Subject: Two-server console adapter for laptops

Hello,

We look after small server rooms. Our technicians carry laptops, and most racks have no screen or keyboard. We need a 2-port KVM console adapter that makes one laptop the screen, keyboard and mouse for either of two servers. We expect to sell 3,000 a year.

Each server cable ends in a female VGA plug with 4-40 thumbscrews 25.0 mm apart, and a USB-B plug. The two tails are short, so their sockets must sit within 40 mm of each other, at the rear. The laptop plugs into the front with a mini-USB cable. A local VGA monitor and four USB-A devices at 0.5 A each follow the selected server. A fifth USB-A socket charges a phone at up to 1 A, and may give way when power runs short. Two of the five belong at the front. Pictures go up to 1920 x 1200 at 60 Hz.

Our adapter gives 5 V, 3 A through a 5.5 x 2.5 mm barrel plug, centre positive. Our rack brackets take two M3 screws a side, 68 mm apart, centred front to back and halfway up.

It travels in a laptop bag: at most 215 mm wide, 120 mm deep and 30 mm high over everything that sticks out, and 500 g. On a desk it must not slide when someone selects a server, even without cables. Selecting should take a light click, 3 N at most, and the live server must be obvious in a dim room. Leave room for three small status lights. People will lean a hand on it, about 100 N, and push plugs in with 35 N. Rooms run from 0 to 40 °C, and a fan is not welcome. Emissions must meet EN 55032 Class A.

We would build it in our own sheet-metal works. Tooling may cost 8,000 euros in all, and two people assemble at a bench. The complete unit should cost us no more than 90 euros without cables.

Regards,
Purchasing, field service

# The design

## What the brief asks of the box

Nine sockets belong at the rear: three VGA, two USB-B, three USB-A and the power inlet. Two USB-A, the mini-USB, the selectors and the lights go at the front. The loads are a 100 N hand on the top, a 35 N plug push at any socket, and a finger on a selector. The case must also shield and shed heat without a fan.

Power is tight. The circuit is estimated at 0.74 A and the monitor's supply pin at 0.05 A. Four devices take 2.0 A, so the total is 2.79 A of the adapter's 3 A. A 1 A phone would make it 3.79 A. The controller must therefore measure the inlet current and switch charging off above 2.9 A.

The picture is 1920 x 1200 x 24 bits x 60 = 3.3 Gbit/s, and the laptop's USB link carries 480 Mbit/s. The circuit must store each picture and send only what has changed. When all of it changes, compression must make up the rest: 3.3 / 0.48, or about 7 to 1, and somewhat more to cover the link's own overhead.

## Choosing the layout

| Question | Taken | Alternative | Why it loses |
|---|---|---|---|
| Case | two folded steel pieces | two moulded plastic shells | two large moulds would not fit in 8,000 euros, and plastic needs a conductive coating to shield |
| Split | base with floor and rear wall; cover with top, front and sides | tray with front and rear walls, plus a lid | the walls would be 98.8 mm apart, but the loaded board is 108.4 mm long from VGA noses to button faces |
| Circuit | one board under all sockets | a front and a rear board | adds a cable and its fitting by hand |
| USB-A | upright, 9.5 mm pitch | flat, about 16.5 mm pitch for 16 mm plug housings | the rear group grows from 26 to 47 mm; added to 195 mm, the extra 21 mm passes the width limit |
| Selectors | switches with a lamp inside | plain switches with lamps beside them | two more parts, and the light is not on the button itself |

Each USB-B socket sits 25 mm from its VGA socket, centre to centre, inside the 40 mm the cables allow.

## How 25 mm of height is used

The board rests 5.6 mm above the case's underside and its top is at 7.2 mm. Solder tails end at 4.0 mm, which is 3.4 mm above the inside of the floor. The upright USB-A sockets set the height: their lips reach 21.4 mm, 2.8 mm below the roof. The body is 25 mm high, or 27.2 mm with feet.

In depth, the bracket holes fix points at ±34 mm. The cover screws go outside them at ±43 mm, which suits a 100 mm body.

## A top that bears a hand

Take the top as a plate of 100 x 195 mm supported at its edges, with 100 N on a palm 50 mm across. The bending stress is 3 x 100 / (2π x 0.8²) x 2.17 = 160 MPa. At 0.6 mm it would be about 290 MPa, and mild sheet of this kind usually yields around 250 MPa. The cover is therefore 0.8 mm. Its sag is about 1.7 mm, less than the 2.8 mm above the tallest socket.

The base needs no such top, so it is 0.6 mm. The cover weighs about 180 g, the base 130 g, the bare board 53 g and the bought parts 61 g: about 420 g. With 1.0 mm sheet throughout, the unit would reach about 550 g and miss the limit.

The feet pass the lean on to the desk: about 2.5 kg each, and near a corner up to 10.3 kg on one, with its share of the unit's weight. A round foot 8 mm across, rated at 1 kg, would bear ten times its rating there and could flatten or creep. The feet are therefore polyurethane pads 21 mm square. A full 8 mm circle has 50.3 mm² and a pad 438 mm², so at the same pressure a pad carries 438 / 50.3 = 8.7 kg, short of 10.3 kg. Only if the round foot stands on a 7 mm face, 38.5 mm², is it 11.4 kg. Both count on even pressure, and the thin floor may press harder beside the walls, so pads and floor are to be tested together. Before that the supplier must rate the pad; below 10.3 kg it must grow.

## Joining the halves so that they shield

The base's sides are rails 0.3 mm inside the cover, which allows for scatter in the bends. Side screws spring them out across that gap. The front wall is bent slightly past square and presses on a 3.5 mm lip. At the rear, a 10 mm flange under the roof has four raised dimples which, with the top screw, make contact every 28 mm over the middle 112 mm. Powder covers only the faces left in view. The base's lip, flange and sides are masked, so these contacts are bare zinc.

A thread in 0.6 mm sheet would have little more than one turn. Drawn collars make it 1.4 mm long, less a small countersink at the mouth.

## Plugs that push on the board

Six screws hold the board on riveted standoffs. One stands 11 mm to the side of each front USB-A socket. If it alone took 35 N at the socket's axis, 13.8 mm above the floor, the moment would be 483 N·mm. Its spigot, 4.2 mm outside and 3 mm inside, would see 483 / 5.4 = 90 MPa.

At the rear, jackscrews clamp the VGA flanges to the wall. Their holes are upright slots, 4.2 mm high for a 2.85 mm thread, so the standoffs alone set the board's height.

## Selecting a server

The switch snaps at 1.8 N and travels 0.3 mm. A cap on its clear nose stands 3 mm proud, with a 3 mm window for the lamp. The 8.5 mm hole leaves about 0.5 mm round the cap. With about 4.1 N of weight, the polyurethane feet need a friction coefficient of 1.8 / 4.1 = 0.44 at the click, and 3 / 4.1 = 0.73 if the finger presses on to 3 N.

## Heat without a fan

The circuit turns 0.74 A x 5 V = 3.7 W into heat. The top and four walls have 0.034 m². At 10 W/m²K they run about 11 K above the room, so 51 °C in a 40 °C room. Seven slots in each side let air through, and the base's sides are cut down behind them.

## Materials and processes

| Piece | Material | Process | What it asks of the shape |
|---|---|---|---|
| Cover | 0.8 mm galvanised steel DX51D | turret punching, folding, powder coating | one bend radius, open corners, countersinks that leave a land |
| Base | 0.6 mm galvanised steel DX51D | the same, with collars and dimples formed on the turret | notches past the crossing bends |
| Board | FR4, 1.6 mm, four layers | etched, drilled, reflowed with the mini-USB socket; other sockets soldered after | a ground plane under fast signals, screws near sockets |
| Button cap | ABS | injection moulding, two-plate mould | draft, even walls, gate behind the panel |

At 3,000 a year, punching and folding need no progressive dies, only turret and folding tools. The small cap mould is the only mould.

Bought parts are the sockets, lit switches, three status LEDs, jackscrews, standoffs, screws and adhesive feet. The DC socket is rated at 5 A.

## Putting it together

1. Rivet the standoffs into the base.
2. Solder the sockets, switches and LEDs, then test the board.
3. Press on the caps, with a fork behind each plunger's flange.
4. Lower the board ahead of its place and slide it rearward with its solder tails just above the standoffs. Then drop it 1.7 mm and slide its rear sockets into the wall.
5. Fit the jackscrews, then the board screws.
6. Lower the cover 5 mm forward of its place, slide it rearward and fit five screws.
7. Stick on the feet and test both channels.

## Check against the brief

| Target | Verdict |
|---|---|
| 215 x 120 x 30 mm | met: 195 x 108.4 x 27.2 mm over everything |
| 500 g | met: about 420 g, plus a few grams of chips |
| Sockets, server pairs, status lights | met: all fitted; pairs 25 mm apart, of 40 mm allowed; 4-40 posts 25.0 mm apart |
| Brackets | met: M3, 68 mm apart, centred, at half the body's height |
| 5 V, 3 A | socket fits the 5.5 x 2.5 mm plug, and the board must wire its pin as positive; 2.79 A by estimate, with charging off; this and charging at 1 A to be tested |
| 1920 x 1200 at 60 Hz | compression for full motion not shown yet; to be tested |
| Click, 3 N at most | 1.8 N by the switch's rating; to be tested |
| Live server obvious | lamp in its button; to be tested in a dim room |
| No sliding | needs friction of 0.44 at the click, 0.73 at 3 N; to be tested |
| 100 N on top | about 160 MPa mid-top, against a usual yield of 250 MPa; a foot carries 8.7 to 11.4 kg by area, evenly pressed, against 10.3 kg near a corner, so its rating is open; front edge, feet and the floor over them to be tested |
| 35 N plugs | spigot about 90 MPa in bending; bending of the 0.6 mm floor round it to be worked out, then floor and solder joints to be tested |
| 0 to 40 °C, no fan | case about 51 °C; chips to be tested |
| EN 55032 Class A | to be tested |
| 8,000 euros of tooling, 90 euros a unit | not costed, so both are undecided until tools, parts and labour are priced; served by folded sheet, one small mould, one board and no internal cables |

Weak spots still open:

- The side seams touch for certain only at their screws, 86 mm apart. This is the first place to look if emissions fail; the cure would be dimples on the base's sides, like the flange's.
- The switch's axis height, travel and force must be confirmed on its supplier's drawing before the cover is punched or the cap mould cut.
- The server that is not selected has no keyboard, and must recognise one again at each change. An emulator for each server would add cost. The buyer must be asked whether the servers can do without; if not, the board needs both emulators.

design.py (build123d, millimetres) builds the pieces and their assembly, and ends with product, the parts list, where each made piece names the folder of its shop programs. Its other words: bodies: what moves as one, the first standing still; joins: how the copies of a body hold; joints: a tree, each at 0 in the pose drawn; stops: copies that meet at the end of a range; order: each copy with the way it comes from, and how far; show: about six seconds of the product at work; set: formed after fitting; yearly: how many are made in a year; spec: the ratings, loads, sizes and flows of such a product.

FILE: design.py
"""Two-port KVM console adapter: a folded steel case round one circuit board."""
from math import radians, tan

from build123d import *


# Case, about the middle of its underside
WIDTH, DEPTH, HEIGHT = 195, 100, 25
COVER_T, BASE_T = 0.8, 0.6
COVER_BEND, BASE_BEND = 2 * COVER_T, 2 * BASE_T  # outside radii
GAP = 0.3  # between cover and base, for the scatter of the bends; the screws spring the base's sides out across it
RELIEF, CORNER = 0.4, 0.1  # notches reach so far past the bends of base and cover; the corners stay open
INNER_X = WIDTH / 2 - COVER_T - GAP  # outside of the base, and ends of the front and rear walls
WALL_X, FRONT_X = INNER_X - BASE_BEND - RELIEF, INNER_X - COVER_BEND - CORNER  # half length of the cross bends of base and cover
SKIRT_Z = BASE_T  # lower edge of the cover
RETURN, RETURN_TOP = 3.2, HEIGHT - COVER_BEND - CORNER  # the front wall turns in behind the sides
SIDE_FRONT = -DEPTH / 2 + COVER_BEND + CORNER
FLANGE, FLANGE_Z = 10, HEIGHT - COVER_T - GAP  # on top of the rear wall
LIP_Y, LIP_H = -DEPTH / 2 + COVER_T, 3.5  # the front wall is bent past square and presses on this lip
EAR_Y = (-DEPTH / 2 + RETURN + GAP, DEPTH / 2 - 2)  # ends of the base's sides
EAR_H, LEAD = FLANGE_Z, 2.5  # they carry the cover as it slides home, and are bevelled in front
NOTCH_W, NOTCH_Z = 56, 6  # they are cut down behind the vents
SIDE_Z, VENT_Z = HEIGHT / 2, 11.5  # lines of screws and vents; the left side mirrors the right
VENTS, VENT_PITCH, VENT, VENT_LEAN = 7, 7.2, (8, 2.5), 45
SCREW_Y, BRACKET_Y, TOP_SCREW_Y = 43, 34, 44
M3, M3_CLEAR = 3, 3.4
SINK_D, SINK_HOLE, SCREW_LONG = 5, 3.9, 5  # cover screws
COLLAR_H, COLLAR_MOUTH = 0.8, 3.5  # tapped collars; the mouth clears a screw's cone
DIMPLE_D, DIMPLE_Y, DIMPLES_X = 2, 44.5, (-56, -28, 28, 56)  # on the flange: they touch the cover and close the seam
FOOT, FOOT_H, FEET = 21, 2.2, [(x, y) for x in (-84, 84) for y in (-37, 37)]  # square pads, clear of the standoffs' rolled spigots

# Board and its supports
BOARD_W, BOARD_D, BOARD_T, BOARD_R, BOARD_HOLE = 185, 97.6, 1.6, 2, 3.5
STANDOFF_AF, STANDOFF_H, SPIGOT_D = 5.5, 5.6, 4.2
STANDOFFS = [(-69, -41), (0, -41), (69, -41), (-82, 22), (0, 29), (82, 22)]
BOARD_Z = STANDOFF_H + BOARD_T
TAIL = 3.2  # solder tails below the board's top

# Ports along the walls
FRONT_USB_X, BUTTON_X, MINI_X, LED_X = (-80, 80), (-58.5, -8.5), 25.5, (12, 38.5, 46)
VGA_OUT_X, VGA_IN_X, DC_X = 74, (38, -12), -84.5
USB_B_X = [x - 25 for x in VGA_IN_X]
REAR_USB_X = [-52.5 - 9.5 * i for i in range(3)]
PLAY = 0.4  # round a port in its cut-out

# Each port is drawn about the wall's outer face and the board's top, its mouth toward -y.
# Its holes in the board are (x, y, diameter), pin 1 first
# VGA: DE-15 of IEC 60807, with 4-40 UNC posts
VGA_Z, VGA_POSTS, VGA_PITCH, VGA_FLANK = 6.25, 25, (2.29, 1.98), 10
VGA_FLANGE, VGA_FEMALE, VGA_MALE, VGA_NOSE = (30.8, 12.5), (16.3, 7.9), (16.9, 8.4), 6
VGA_CUT, POST_D, POST_SLOT = (20.5, 11.4, 3), 2.85, (4.2, 3.4)  # upright slots take up the height of the board
VGA_PINS = [(4.315 + row % 2 * VGA_PITCH[0] / 2 - i * VGA_PITCH[0], row) for row in range(3) for i in range(5)]
VGA_HOLES = {sex: [(side * x, 7.83 - 1.9 * row, 1) for x, row in VGA_PINS] + [(s * VGA_POSTS / 2, 5.94, 3.2) for s in (-1, 1)]
             for sex, side in (("female", 1), ("male", -1))}
# USB 2.0 series A, upright: the mouth takes a plug of 12 x 4.5
USB_A_Z, USB_A_MOUTH, USB_A_FLARE, USB_A_Y = 7.2, (5.1, 12.5), (7, 14), (-0.5, 18.8)
USB_A_CUT = [size + 2 * PLAY for size in USB_A_FLARE]
USB_A_HOLES = [(0, 11.8 + 2 * i, 0.92) for i in range(4)] + [(x, y, 1.5) for x in (-2.72, 2.72) for y in (11.07, 18.07)]
# USB 2.0 series B
USB_B, USB_B_MOUTH, USB_B_LONG = (12, 11), (8.45, 7.78), 16.5
USB_B_Z, USB_B_CUT = USB_B[1] / 2, [size + 2 * PLAY for size in USB_B]
USB_B_HOLES = [(1.25, 15, 0.92), (-1.25, 15, 0.92), (-1.25, 13, 0.92), (1.25, 13, 0.92), (-6.02, 10.29, 2.33), (6.02, 10.29, 2.33)]
# USB 2.0 mini-B: half of the mouth of 6.9 x 3.1
MINI_Z, MINI_WALL, MINI_Y = 1.95, 0.4, (-0.2, 9.1)
MINI_MOUTH = [(3.45, 1.55), (3.45, 0.2), (2.85, -0.6), (2.85, -1.55)]
MINI_HOLES = [(-2.2, 5.7, 0.9), (2.2, 5.7, 0.9)]
# Barrel socket 5.5 x 2.5; its slots are (x, y, angle)
DC_Z, DC_CUT, DC_FRONT, DC_SLOT = 6.5, 7.5, 1, (3, 1)
DC_SLOTS = [(0, DC_FRONT + 13.7, 0), (0, DC_FRONT + 7.7, 0), (4.7, DC_FRONT + 10.7, 90)]
# Status lamps
LED_Z, LED_CUT = 1.6, 1.5
LED_HOLES = [(-1.27, 5.6, 0.9), (1.27, 5.6, 0.9)]
# Button caps, pressed on the clear noses of the select switches
BUTTON_Z, BUTTON_CUT = 5.4, 8.5
CAP_D, CAP_PROUD, CAP_LONG, CAP_FACE, CAP_ROUND, CAP_DRAFT = 7.5, 3, 4.4, 1, 0.7, 1
CAP_BORE, CAP_WINDOW = 5.1, 3
RIBS, RIB_D, RIB_LONG, RIB_CRUSH = 6, 0.4, 2, 0.1  # in the bore, each crushed by the nose
# Lit select switch: E-Switch TL1250. Its parts are (width, from, to) behind the tip of its nose
TIP_Y, TRAVEL = CAP_FACE - CAP_PROUD, 0.3
NOSE, NOSE_FLANGE, STEM, SWITCH_CASE, SWITCH_FOOT = (5, 0, 3.5), (8, 3.5, 5.8), (4, 5.8, 8), (6.8, 6.45, 10.85), (8.3, 10.85, 16.75)
SWITCH_HOLES = [(x, TIP_Y + y, 1) for y in (10.7, 15.7) for x in (-2.25, 2.25)] + [(x, TIP_Y + 13.2, 1) for x in (-3.15, 3.15)]
SHELL = 0.3  # connector shells

UP = (Align.CENTER, Align.CENTER, Align.MIN)
DOWN = (Align.CENTER, Align.CENTER, Align.MAX)


def front(x):
    """Place of a port in the front wall, in the board's plan."""
    return Pos(x, -DEPTH / 2)


def rear(x):
    """Place of a port in the rear wall, in the board's plan."""
    return Pos(x, DEPTH / 2) * Rot(0, 0, 180)


def across(y, z=0):
    """Sketch plane parallel to the front wall; it extrudes toward the front."""
    return Plane(origin=(0, y, z), x_dir=(1, 0, 0), z_dir=(0, -1, 0))


def folded(thickness, *points):
    """Section of the sheet whose outside runs clockwise through the points."""
    with BuildSketch() as section:
        with BuildLine():
            FilletPolyline(*points, radius=2 * thickness)
            offset(amount=thickness, side=Side.RIGHT)
        make_face()
    return section.sketch


def d_corners(width, height, radius):
    """Corners of a D-sub outline before they are rounded, the wide side up."""
    top = width / 2 + radius * (tan(radians(45 + VGA_FLANK / 2)) - 1)
    bottom = top - height * tan(radians(VGA_FLANK))
    return [(top, height / 2), (-top, height / 2), (-bottom, -height / 2), (bottom, -height / 2)]


def d_shape(width, height, radius):
    with BuildSketch() as outline:
        Polygon(*d_corners(width, height, radius), align=None)
        fillet(outline.vertices(), radius)
    return outline.sketch


def mini_shape(grow):
    """The mini-B mouth, grown all round."""
    with BuildSketch() as outline:
        Polygon(*MINI_MOUTH[::-1], *[(-x, z) for x, z in MINI_MOUTH], align=None)
        if grow:
            offset(amount=grow)
    return outline.sketch


def block(width, y, z, x=0):
    """A box between two depths and two heights."""
    return Solid.make_box(width, y[1] - y[0], z[1] - z[0]).moved(Pos(x - width / 2, y[0], z[0]))


def tails(holes, top=1):
    """Solder tails that stand in the board's holes."""
    return [Solid.make_cylinder(d / 2 - 0.15, TAIL + top).moved(Pos(x, y, -TAIL)) for x, y, d in holes]


def cross_recess(z, span):
    """Room for the driver in a screw head."""
    with BuildPart() as recess:
        with BuildSketch(Plane.XY.offset(z)):
            Rectangle(span, 0.7)
            Rectangle(0.7, span)
        extrude(amount=-span / 2)
        with Locations((0, 0, z)):
            Cone(0.5, span / 2, span / 2, align=DOWN, mode=Mode.INTERSECT)
    return recess.part


def make_cover():
    x, y = WIDTH / 2, DEPTH / 2
    with BuildPart() as cover:
        with BuildSketch(across(y)):  # top and sides
            add(folded(COVER_T, (-x, SKIRT_Z), (-x, HEIGHT), (x, HEIGHT), (x, SKIRT_Z)))
        extrude(amount=y - SIDE_FRONT)
        with BuildSketch(Plane.YZ):  # front wall
            add(folded(COVER_T, (-y, SKIRT_Z), (-y, HEIGHT), (0, HEIGHT)))
        extrude(amount=FRONT_X, both=True)
        with BuildSketch(Plane.XY.offset(SKIRT_Z)):  # its returns
            add(folded(COVER_T, (INNER_X, RETURN - y), (INNER_X, -y), (-INNER_X, -y), (-INNER_X, RETURN - y)))
        extrude(amount=RETURN_TOP - SKIRT_Z)
        with BuildSketch(across(-y, BOARD_Z)):
            with Locations([(u, USB_A_Z) for u in FRONT_USB_X]):
                Rectangle(*USB_A_CUT)
            with Locations([(u, BUTTON_Z) for u in BUTTON_X]):
                Circle(BUTTON_CUT / 2)
            with Locations([(u, LED_Z) for u in LED_X]):
                Circle(LED_CUT / 2)
            with Locations((MINI_X, MINI_Z)):
                add(mini_shape(MINI_WALL + PLAY))
        extrude(amount=-COVER_T, mode=Mode.SUBTRACT)
        with BuildSketch(Plane.YZ):
            with Locations((0, VENT_Z)), GridLocations(VENT_PITCH, 0, VENTS, 1):
                SlotOverall(*VENT, rotation=VENT_LEAN)
            with Locations((-BRACKET_Y, SIDE_Z), (BRACKET_Y, SIDE_Z)):
                Circle(M3_CLEAR / 2)
        extrude(amount=x, both=True, mode=Mode.SUBTRACT)
        with Locations(COVER_SCREWS):
            CounterSinkHole(SINK_HOLE / 2, SINK_D / 2, COVER_T, 90)
    return cover.part


def make_base():
    y = DEPTH / 2
    with BuildPart() as base:
        with BuildSketch(Plane.YZ):  # top flange, rear wall, floor and lip
            add(folded(BASE_T, (y - FLANGE, FLANGE_Z), (y, FLANGE_Z), (y, 0), (LIP_Y, 0), (LIP_Y, LIP_H)))
        extrude(amount=WALL_X, both=True)
        add(block(2 * INNER_X, (y - BASE_T, y), (BASE_BEND + RELIEF, FLANGE_Z - BASE_BEND - RELIEF)))
        with BuildSketch(across(EAR_Y[1])):  # sides
            add(folded(BASE_T, (INNER_X, EAR_H), (INNER_X, 0), (-INNER_X, 0), (-INNER_X, EAR_H)))
        extrude(amount=EAR_Y[1] - EAR_Y[0])
        add(block(WIDTH, (-NOTCH_W / 2, NOTCH_W / 2), (NOTCH_Z, EAR_H)), mode=Mode.SUBTRACT)
        tops = base.edges().filter_by(Axis.X).group_by(Axis.Z)[-1].group_by(Axis.Y)
        chamfer(tops[0] + tops[2], LEAD)
        for z, mode in ((FLANGE_Z, Mode.ADD), (FLANGE_Z - BASE_T, Mode.SUBTRACT)):
            with Locations([(x, DIMPLE_Y, z) for x in DIMPLES_X]):
                Cone(DIMPLE_D / 2 + GAP, DIMPLE_D / 2, GAP, align=UP, mode=mode)
        with Locations(COLLARS):
            Cylinder((M3 + BASE_T) / 2, BASE_T + COLLAR_H, align=DOWN)
            CounterSinkHole(M3 / 2, COLLAR_MOUTH / 2, BASE_T + COLLAR_H, 90)
        with BuildSketch(across(y, BOARD_Z)):
            with Locations([(u, VGA_Z) for u in (VGA_OUT_X, *VGA_IN_X)]):
                add(d_shape(*VGA_CUT))
                with GridLocations(VGA_POSTS, 0, 2, 1):
                    SlotOverall(*POST_SLOT, rotation=90)
            with Locations([(u, USB_B_Z) for u in USB_B_X]):
                Rectangle(*USB_B_CUT)
            with Locations([(u, USB_A_Z) for u in REAR_USB_X]):
                Rectangle(*USB_A_CUT)
            with Locations((DC_X, DC_Z)):
                Circle(DC_CUT / 2)
        extrude(amount=BASE_T, mode=Mode.SUBTRACT)
        with Locations(STANDOFFS):
            Hole(SPIGOT_D / 2, BASE_T)
    return base.part


def make_board():
    with BuildPart() as board:
        with BuildSketch():
            RectangleRounded(BOARD_W, BOARD_D, BOARD_R)
            with Locations(STANDOFFS):
                Circle(BOARD_HOLE / 2, mode=Mode.SUBTRACT)
            for places, holes in PORT_HOLES:
                for x, y, d in holes:
                    with Locations([place * Pos(x, y) for place in places]):
                        Circle(d / 2, mode=Mode.SUBTRACT)
            with Locations([rear(DC_X) * Location((x, y), angle) for x, y, angle in DC_SLOTS]):
                SlotOverall(*DC_SLOT, mode=Mode.SUBTRACT)
        extrude(amount=BOARD_T)
    return board.part


def make_button_cap():
    """Its face lies on z = 0, its sleeve below."""
    with BuildPart() as cap:
        with BuildSketch(Plane.XY.offset(-CAP_LONG)):
            Circle(CAP_D / 2)
        extrude(amount=CAP_LONG, taper=CAP_DRAFT)
        fillet(cap.edges().sort_by(Axis.Z)[-1], CAP_ROUND)
        with Locations(-Plane.XY.offset(-CAP_LONG)):
            CounterBoreHole(CAP_WINDOW / 2, CAP_BORE / 2, CAP_LONG - CAP_FACE)
        chamfer(cap.edges().group_by(Axis.Z)[0].sort_by(SortBy.LENGTH)[0], 0.3)
        with Locations((0, 0, -CAP_FACE - RIB_LONG)), PolarLocations((NOSE[0] + RIB_D) / 2 - RIB_CRUSH, RIBS):
            Cylinder(RIB_D / 2, RIB_LONG, align=UP)
            Cone(0.02, RIB_D / 2, 1, align=DOWN)  # lead-in
    return cap.part


def make_switch_body():
    with BuildPart() as body:
        for width, start, end in (SWITCH_CASE, SWITCH_FOOT):
            add(block(width, (TIP_Y + start, TIP_Y + end), (0, BUTTON_Z + SWITCH_CASE[0] / 2)))
        add(tails(SWITCH_HOLES))
        with Locations(across(TIP_Y, BUTTON_Z)):
            Hole(STEM[0] / 2 + 0.05, STEM[2] + TRAVEL)
    return body.part


def make_switch_plunger():
    """Clear: the lamp in the switch shines through it and the cap's window."""
    with BuildPart() as plunger:
        for width, start, end in (NOSE, NOSE_FLANGE, STEM):
            with Locations(across(TIP_Y + start, BUTTON_Z)):
                Cylinder(width / 2, end - start, align=DOWN)
    return plunger.part


def make_led():
    with BuildPart() as led:
        add(block(3.3, (2.9, 6), (0, 2.8)))
        add(tails(LED_HOLES))
        with Locations(across(2.9, LED_Z)):
            Cylinder(0.9, 1.7, align=UP)
        fillet(led.edges().sort_by(Axis.Y)[0], 0.8)
    return led.part


def vga_mouth(sex):
    """Inside of the shell."""
    if sex == "male":
        return (*VGA_MALE, 2.6)
    return VGA_FEMALE[0] - 2 * SHELL, VGA_FEMALE[1] - 2 * SHELL, 2.2


def vga_contacts(sex):
    return [(x if sex == "female" else -x, (1 - row) * VGA_PITCH[1]) for x, row in VGA_PINS]


def make_vga_metal(sex):
    face = across(BASE_T, VGA_Z)
    with BuildPart() as metal:
        with BuildSketch(face):
            RectangleRounded(*VGA_FLANGE, 1)
        extrude(amount=-0.4)
        with BuildSketch(face):
            add(d_shape(*[size + k * SHELL for size, k in zip(vga_mouth(sex), (2, 2, 1))]))
        extrude(amount=VGA_NOSE)
        with BuildSketch(face):
            add(d_shape(*vga_mouth(sex)))
        extrude(amount=VGA_NOSE, both=True, mode=Mode.SUBTRACT)
        with Locations(face):
            with GridLocations(VGA_POSTS, 0, 2, 1):  # riveted nuts
                Cylinder(2.2, 3.6, align=DOWN)
                Hole(POST_D / 2, 3.6)
            if sex == "male":
                with Locations(vga_contacts(sex)):
                    Cylinder(0.5, VGA_NOSE - 0.8, align=UP)
        add(tails(VGA_HOLES[sex], 0))
    return metal.part


def make_vga_body(sex):
    face = across(BASE_T, VGA_Z)
    with BuildPart() as body:
        add(block(VGA_FLANGE[0], (1, 4.2), (0, VGA_FLANGE[1])))
        add(block(VGA_FLANGE[0], (1, 9.6), (0, 2.5)))
        add(block(17, (1, 9.6), (0, 11)))
        with BuildSketch(across(1, VGA_Z)):
            add(d_shape(*vga_mouth(sex)))
        extrude(amount=0.4 + VGA_NOSE * (sex == "female"))
        with Locations(face):
            with GridLocations(VGA_POSTS, 0, 2, 1):
                Hole(2.2, 3.6)
            if sex == "female":
                with Locations(vga_contacts(sex)):
                    Cylinder(0.55, VGA_NOSE, align=UP, mode=Mode.SUBTRACT)
    return body.part


def make_jackscrew():
    with BuildPart() as post:
        with BuildSketch():
            RegularPolygon(4.75 / 2, 6, major_radius=False)
        extrude(amount=4.8)
        Cone(7, 2.2, 4.8, align=UP, mode=Mode.INTERSECT)
        Cylinder(POST_D / 2, 5, align=DOWN)
        with Locations((0, 0, 4.8)):
            Hole(POST_D / 2, 4)
    return post.part


def make_usb_a_metal():
    wide, high = USB_A_MOUTH
    mouth = across(USB_A_Y[0], USB_A_Z)
    with BuildPart() as metal:
        with BuildSketch(mouth):
            RectangleRounded(wide + 2 * SHELL, high + 2 * SHELL, 0.5)
        extrude(amount=USB_A_Y[0] - USB_A_Y[1])
        with BuildSketch(mouth):  # flared lips
            Rectangle(USB_A_FLARE[0], high - 1.2)
            Rectangle(wide - 1.2, USB_A_FLARE[1])
        extrude(amount=-0.5)
        add(tails(USB_A_HOLES[4:], 1.5))
        with BuildSketch(mouth):
            Rectangle(wide, high)
        extrude(amount=USB_A_Y[0] - USB_A_Y[1], mode=Mode.SUBTRACT)
        add(tails(USB_A_HOLES[:4], 0))
        for z in (-3.5, -1, 1, 3.5):  # contacts on the tongue
            add(block(0.2, (1, 8.3), (USB_A_Z + z - 0.5, USB_A_Z + z + 0.5)))
    return metal.part


def make_usb_a_body():
    wide, high = USB_A_MOUTH
    with BuildPart() as body:
        add(block(wide, (8.3, USB_A_Y[1]), (USB_A_Z - high / 2, USB_A_Z + high / 2)))
        add(block(1.84, (-0.2, 8.3), (USB_A_Z - 5.55, USB_A_Z + 5.55), x=-1.02))
        add(block(3, (8.3, USB_A_Y[1]), (0, USB_A_Z - high / 2 - SHELL)))
    return body.part


def make_usb_b_metal():
    with BuildPart() as metal:
        with BuildSketch(across(0, USB_B_Z)):
            Rectangle(*USB_B)
        extrude(amount=-USB_B_LONG)
        add(tails(USB_B_HOLES, 0))
        with BuildSketch(across(0, USB_B_Z)):
            Rectangle(*[size - 2 * SHELL for size in USB_B])
        extrude(amount=-USB_B_LONG, mode=Mode.SUBTRACT)
        for x in (-1.25, 1.25):  # contacts over and under the post
            for z in (USB_B_Z + 1.6, USB_B_Z - 1.8):
                add(block(1, (1.5, 8.9), (z, z + 0.2), x))
    return metal.part


def make_usb_b_body():
    with BuildPart() as body:
        with BuildSketch(across(0, USB_B_Z)):
            Rectangle(*[size - 2 * SHELL for size in USB_B])
        extrude(amount=-USB_B_LONG)
        with BuildSketch(across(0, USB_B_Z)) as mouth:
            Rectangle(*USB_B_MOUTH)
            chamfer(mouth.vertices().group_by(Axis.Y)[-1], 1.4)
            Rectangle(5.6, 3.2, mode=Mode.SUBTRACT)
        extrude(amount=-8.9, mode=Mode.SUBTRACT)
    return body.part


def make_mini_metal():
    with BuildPart() as metal:
        with BuildSketch(across(MINI_Y[0], MINI_Z)):
            add(mini_shape(MINI_WALL))
        extrude(amount=MINI_Y[0] - MINI_Y[1])
        for y in (2, 7.5):  # solder tabs
            add(block(9.8, (y, y + 1.6), (0, SHELL)))
        with BuildSketch(across(MINI_Y[0], MINI_Z)):
            add(mini_shape(0))
        extrude(amount=MINI_Y[0] - MINI_Y[1], mode=Mode.SUBTRACT)
    return metal.part


def make_mini_body():
    with BuildPart() as body:
        with BuildSketch(across(5.5, MINI_Z)):
            add(mini_shape(0))
        extrude(amount=5.5 - MINI_Y[1])
        add(block(5, (0.5, 5.5), (MINI_Z - 0.2, MINI_Z + 1)))
        with Locations([(x, y) for x, y, _ in MINI_HOLES]):  # pegs
            Cylinder(0.4, 1, align=DOWN)
    return body.part


def make_dc_body():
    with BuildPart() as body:
        add(block(9, (DC_FRONT, DC_FRONT + 3.5), (0, 11)))
        add(block(9, (DC_FRONT, DC_FRONT + 14.5), (0, DC_Z)))
        with Locations(across(DC_FRONT, DC_Z)):
            Cylinder(4, 14.5, align=DOWN)
            Hole(3.2, 9.5)
        add(make_dc_metal(), mode=Mode.SUBTRACT)
    return body.part

def make_dc_metal():
    with BuildPart() as metal:
        (_, pin_y, _), (_, leaf_y, _), _ = DC_SLOTS
        with Locations(across(pin_y, DC_Z)):  # centre pin
            Cylinder(2.45 / 2, pin_y - DC_FRONT - 1, align=UP)
        fillet(metal.edges().sort_by(Axis.Y)[0], 0.8)
        for y, top in ((pin_y, DC_Z + 1.5), (leaf_y, DC_Z - 2.6)):  # terminals
            add(block(2.6, (y - 0.35, y + 0.35), (0, top)))
        add(block(2.6, (DC_FRONT + 2, leaf_y), (DC_Z - 2.9, DC_Z - 2.6)))  # leaf that presses on the plug's sleeve
        with Locations([Location((x, y), angle) for x, y, angle in DC_SLOTS]):
            Box(2.6, 0.7, TAIL, align=DOWN)
    return metal.part


def make_standoff():
    """As riveted: its spigot is rolled over under the floor."""
    with BuildPart() as standoff:
        with BuildSketch(Plane.XY.offset(BASE_T)):
            RegularPolygon(STANDOFF_AF / 2, 6, major_radius=False)
        extrude(amount=STANDOFF_H - BASE_T)
        Cylinder(SPIGOT_D / 2, BASE_T, align=UP)
        Cone(2.2, 2.7, 0.4, align=DOWN)
        Hole(M3 / 2)
    return standoff.part


def make_board_screw():
    with BuildPart() as screw:
        Cylinder(2.8, 2.4, align=UP)
        fillet(screw.edges().sort_by(Axis.Z)[-1], 1.2)
        Cylinder(M3 / 2, 5, align=DOWN)
        add(cross_recess(2.4, 3), mode=Mode.SUBTRACT)
    return screw.part


def make_cover_screw():
    with BuildPart() as screw:
        Cone(M3 / 2, SINK_D / 2, (SINK_D - M3) / 2, align=DOWN)
        Cylinder(M3 / 2, SCREW_LONG, align=DOWN)
        add(cross_recess(0, 2.6), mode=Mode.SUBTRACT)
    return screw.part


def make_foot():
    with BuildPart() as foot:
        with BuildSketch():
            RectangleRounded(FOOT, FOOT, 2)
        extrude(amount=-FOOT_H)
    return foot.part


def on_sides(x, ys):
    return [Location((s * x, s2 * y, SIDE_Z), (0, s * 90, 0)) for s in (-1, 1) for y in ys for s2 in (-1, 1)]


COVER_SCREWS = on_sides(WIDTH / 2, [SCREW_Y]) + [Pos(0, TOP_SCREW_Y, HEIGHT)]
COLLARS = on_sides(INNER_X, [SCREW_Y, BRACKET_Y]) + [Pos(0, TOP_SCREW_Y, FLANGE_Z)]
VGA_INS, USB_BS = [rear(x) for x in VGA_IN_X], [rear(x) for x in USB_B_X]
USB_AS = [rear(x) for x in REAR_USB_X] + [front(x) for x in FRONT_USB_X]
BUTTONS, LEDS = [front(x) for x in BUTTON_X], [front(x) for x in LED_X]
POSTS = [rear(x + s * VGA_POSTS / 2) * across(0, VGA_Z).location for x in (VGA_OUT_X, *VGA_IN_X) for s in (-1, 1)]
PORT_HOLES = [([rear(VGA_OUT_X)], VGA_HOLES["female"]), (VGA_INS, VGA_HOLES["male"]), (USB_BS, USB_B_HOLES), (USB_AS, USB_A_HOLES),
              ([front(MINI_X)], MINI_HOLES), (BUTTONS, SWITCH_HOLES), (LEDS, LED_HOLES)]

if __name__ == "__main__":
    case, deck = Pos(0, 0, FOOT_H), Pos(0, 0, FOOT_H + BOARD_Z)

    def copies(piece, frame, places):
        return [frame * place * piece for place in places]

    assembly = Compound(children=[
        case * make_base(),  # Base-1
        case * make_cover(),  # Cover-1
        case * Pos(0, 0, STANDOFF_H) * make_board(),  # Board-1
        *copies(make_button_cap(), deck, [place * across(-CAP_PROUD, BUTTON_Z).location for place in BUTTONS]),  # Button cap
        *copies(make_switch_body(), deck, BUTTONS),  # Select switch body
        *copies(make_switch_plunger(), deck, BUTTONS),  # Select switch plunger
        *copies(make_led(), deck, LEDS),  # Status LED
        deck * rear(VGA_OUT_X) * make_vga_metal("female"),  # VGA output shell-1
        deck * rear(VGA_OUT_X) * make_vga_body("female"),  # VGA output body-1
        *copies(make_vga_metal("male"), deck, VGA_INS),  # VGA input shell
        *copies(make_vga_body("male"), deck, VGA_INS),  # VGA input body
        *copies(make_usb_a_metal(), deck, USB_AS),  # USB-A shell
        *copies(make_usb_a_body(), deck, USB_AS),  # USB-A body
        *copies(make_usb_b_metal(), deck, USB_BS),  # USB-B shell
        *copies(make_usb_b_body(), deck, USB_BS),  # USB-B body
        deck * front(MINI_X) * make_mini_metal(),  # Mini-B shell-1
        deck * front(MINI_X) * make_mini_body(),  # Mini-B body-1
        deck * rear(DC_X) * make_dc_metal(),  # DC socket contacts-1
        deck * rear(DC_X) * make_dc_body(),  # DC socket body-1
        *copies(make_jackscrew(), deck, POSTS),  # Jackscrew
        *copies(make_standoff(), case, [Pos(at) for at in STANDOFFS]),  # Standoff
        *copies(make_board_screw(), deck, [Pos(at) for at in STANDOFFS]),  # Board screw
        *copies(make_cover_screw(), case, COVER_SCREWS),  # Cover screw
        *copies(make_foot(), case, [Pos(at) for at in FEET]),  # Foot
    ])


def named(piece, count):
    return [f"{piece}-{n + 1}" for n in range(count)]


def bought(name, material, finish, grams, *threads):
    return {"bought": name, "material": material, "finish": finish, "grams": grams, **({"threads": threads} if threads else {})}


def thread(male, d, pitch, start, end):
    return {"male": male, "d": d, "pitch": pitch, "from": start, "to": end}


UNC = 25.4 / 40
VGA_NUTS = [thread(False, POST_D, UNC, (x, BASE_T, VGA_Z), (x, BASE_T + 3.6, VGA_Z)) for x in (-VGA_POSTS / 2, VGA_POSTS / 2)]
SWITCH = "E-Switch TL1250 illuminated right-angle tactile switch, 1.8 N, 12 V 50 mA, green LED, clear round cap"
# Each pair is one bought unit, drawn as two pieces with no leads between contacts and tails
UNITS = [("VGA output shell", "VGA output body", 1), ("VGA input shell", "VGA input body", 2), ("USB-A shell", "USB-A body", 5),
         ("USB-B shell", "USB-B body", 2), ("Mini-B shell", "Mini-B body", 1), ("DC socket contacts", "DC socket body", 1),
         ("Select switch body", "Select switch plunger", 2)]
SOLDERED = [pair for first, second, count in UNITS for pair in zip(named(first, count), named(second, count))]
KEYS = [("A", 1, BUTTON_X[0]), ("B", 2, BUTTON_X[1])]
ABOVE, BELOW = {"from": [0, 0, 1], "travel": 20}, {"from": [0, 0, -1], "travel": 10}

product = {
    "name": "Two-port KVM console adapter",
    "yearly": 3000,
    "pieces": {
        "Base": {"folder": "base", "material": "galvanised steel DX51D", "finish": "black paint"},
        "Cover": {"folder": "cover", "material": "galvanised steel DX51D", "finish": "black paint"},
        "Board": {"folder": "board", "material": "FR4", "finish": "green plastic"},
        "Button cap": {"folder": "button_cap", "material": "ABS", "finish": "black plastic"},
        "Select switch body": bought(SWITCH, "PA6", "black plastic", 0.9),
        "Select switch plunger": bought(SWITCH, "PC", "light grey plastic", 0.1),
        "Status LED": bought("LED 1.8 mm, right-angle, green, 20 mA", "epoxy", "dark green plastic", 0.1),
        "VGA output shell": bought("D-sub DE-15 socket, right-angle", "steel", "nickel", 2.6, *VGA_NUTS),
        "VGA output body": bought("D-sub DE-15 socket, right-angle", "PBT", "#2f62c8 plastic", 3.8),
        "VGA input shell": bought("D-sub DE-15 plug, right-angle", "steel", "nickel", 2.6, *VGA_NUTS),
        "VGA input body": bought("D-sub DE-15 plug, right-angle", "PBT", "black plastic", 3.2),
        "USB-A shell": bought("USB 2.0 A receptacle, upright, 1.5 A", "steel", "nickel", 1.5),
        "USB-A body": bought("USB 2.0 A receptacle, upright, 1.5 A", "PBT", "#ece6d4 plastic", 0.8),
        "USB-B shell": bought("USB 2.0 B receptacle, right-angle", "steel", "nickel", 1.8),
        "USB-B body": bought("USB 2.0 B receptacle, right-angle", "PBT", "#ece8de plastic", 1.6),
        "Mini-B shell": bought("USB 2.0 mini-B receptacle, surface mount", "brass", "nickel", 0.6),
        "Mini-B body": bought("USB 2.0 mini-B receptacle, surface mount", "LCP", "black plastic", 0.2),
        "DC socket contacts": bought("DC power jack 5.5 x 2.5, right-angle, 5 A", "brass", "nickel", 0.5),
        "DC socket body": bought("DC power jack 5.5 x 2.5, right-angle, 5 A", "PBT", "black plastic", 1.2),
        "Jackscrew": bought("D-sub jackscrew 4-40 UNC, 4.8 + 5", "brass", "nickel", 0.8,
                            thread(True, POST_D, UNC, (0, 0, 0), (0, 0, -5)), thread(False, POST_D, UNC, (0, 0, 4.8), (0, 0, 0.8))),
        # The standoffs are drawn without the teeth that keep them from turning
        "Standoff": {**bought("rivet standoff M3 x 5, hexagon 5.5, knurled spigot, for thin sheet", "steel", "zinc steel", 0.85,
                              thread(False, M3, 0.5, (0, 0, STANDOFF_H), (0, 0, 0))), "set": True},
        "Board screw": {"bought": "ISO7045 M3x5"},
        "Cover screw": bought("countersunk screw M3 x 5, small head 5.0 x 1.0, cross recess, black zinc", "steel", "blackened steel", 0.3,
                              thread(True, M3, 0.5, (0, 0, (M3 - SINK_D) / 2), (0, 0, -SCREW_LONG))),
        "Foot": bought("self-adhesive polyurethane pad 21 x 21 x 2.2, cut from sheet", "polyurethane", "black rubber", 1.2),
    },
    "bodies": {"case": ["Base-1"], **{f"key {key}": [f"Select switch plunger-{n}", f"Button cap-{n}"] for key, n, _ in KEYS}},
    "joins": [*[[copy, "Base-1", "stake"] for copy in named("Standoff", 6)],
              *[[copy, "Board-1", "solder"] for copy in [first for first, _ in SOLDERED] + named("Status LED", 3)],
              *[[f"Button cap-{n}", f"Select switch plunger-{n}", "press"] for _, n, _ in KEYS],  # on the crush ribs only
              *[[copy, "Base-1", "glue"] for copy in named("Foot", 4)]],  # their own adhesive
    # A dome inside each switch returns its plunger; the choice is held by the controller
    "joints": [{"name": f"select {key}", "type": "slide", "on": "case", "moves": f"key {key}", "axis": [0, 1, 0],
                "at": [x, -DEPTH / 2, FOOT_H + BOARD_Z + BUTTON_Z], "range": [0, TRAVEL]} for key, _, x in KEYS],
    "stops": [{"joint": f"select {key}", "at": TRAVEL, "between": [f"Select switch plunger-{n}", f"Select switch body-{n}"]} for key, n, _ in KEYS],
    "order": [
        {"put": ["Base-1"]},
        {"put": named("Standoff", 6), **ABOVE},
        {"group": "electronics", "steps": [
            {"put": ["Board-1"]},
            *[{"put": list(pair), **ABOVE} for pair in SOLDERED],
            {"put": named("Status LED", 3), **ABOVE},
            {"put": named("Button cap", 2), "from": [0, -1, 0], "travel": 10}]},  # a fork behind the plunger's flange takes the force
        {"put": ["@electronics"], "path": [[0, -8, 0], [0, 0, 1.7], [0, -10, 0], [0, 0, 30]]},
        {"put": named("Jackscrew", 6), "from": [0, 1, 0], "travel": 15},
        {"put": named("Board screw", 6), **ABOVE},
        {"put": ["Cover-1"], "path": [[0, -5, 0], [0, 0, 30]]},
        {"put": ["Cover screw-1", "Cover screw-2"], "from": [-1, 0, 0], "travel": 10},
        {"put": ["Cover screw-3", "Cover screw-4"], "from": [1, 0, 0], "travel": 10},
        {"put": ["Cover screw-5"], **ABOVE},
        {"put": named("Foot", 4), **BELOW}],
    "show": [{"move": {"select A": TRAVEL}, "seconds": 0.8}, {"light": True, "seconds": 1}, {"move": {"select A": 0}, "seconds": 1},
             {"move": {"select B": TRAVEL}, "seconds": 1.2}, {"move": {"select B": 0}, "seconds": 2}],
    # Watts and amps are the adapter's rating; the unit itself takes about 3.7 W, the USB-A sockets the rest
    "spec": {"size": [WIDTH, None, HEIGHT + FOOT_H], "grams": 420, "volts": 5, "watts": 15, "ambient": 40, "celsius": [0, 40],
             "mates": [["VGA output shell-1", "DE-15 socket"], ["VGA input shell-1", "DE-15 plug"], ["USB-A shell-1", "USB-A receptacle"],
                       ["USB-B shell-1", "USB-B receptacle"], ["Mini-B shell-1", "USB mini-B receptacle"],
                       ["DC socket body-1", "DC barrel 5.5 x 2.5"], ["Base-1", "M3"]],
             "amps": {"DC socket contacts-1": 3},
             "loads": [{"on": "USB-A shell-4", "newtons": 35, "way": [0, 1, 0]}, {"on": "USB-B shell-1", "newtons": 35, "way": [0, -1, 0]},
                       {"on": "Cover-1", "newtons": 100, "way": [0, 0, -1], "at": [0, 0, FOOT_H + HEIGHT]}]},  # a hand leaning on the top
}
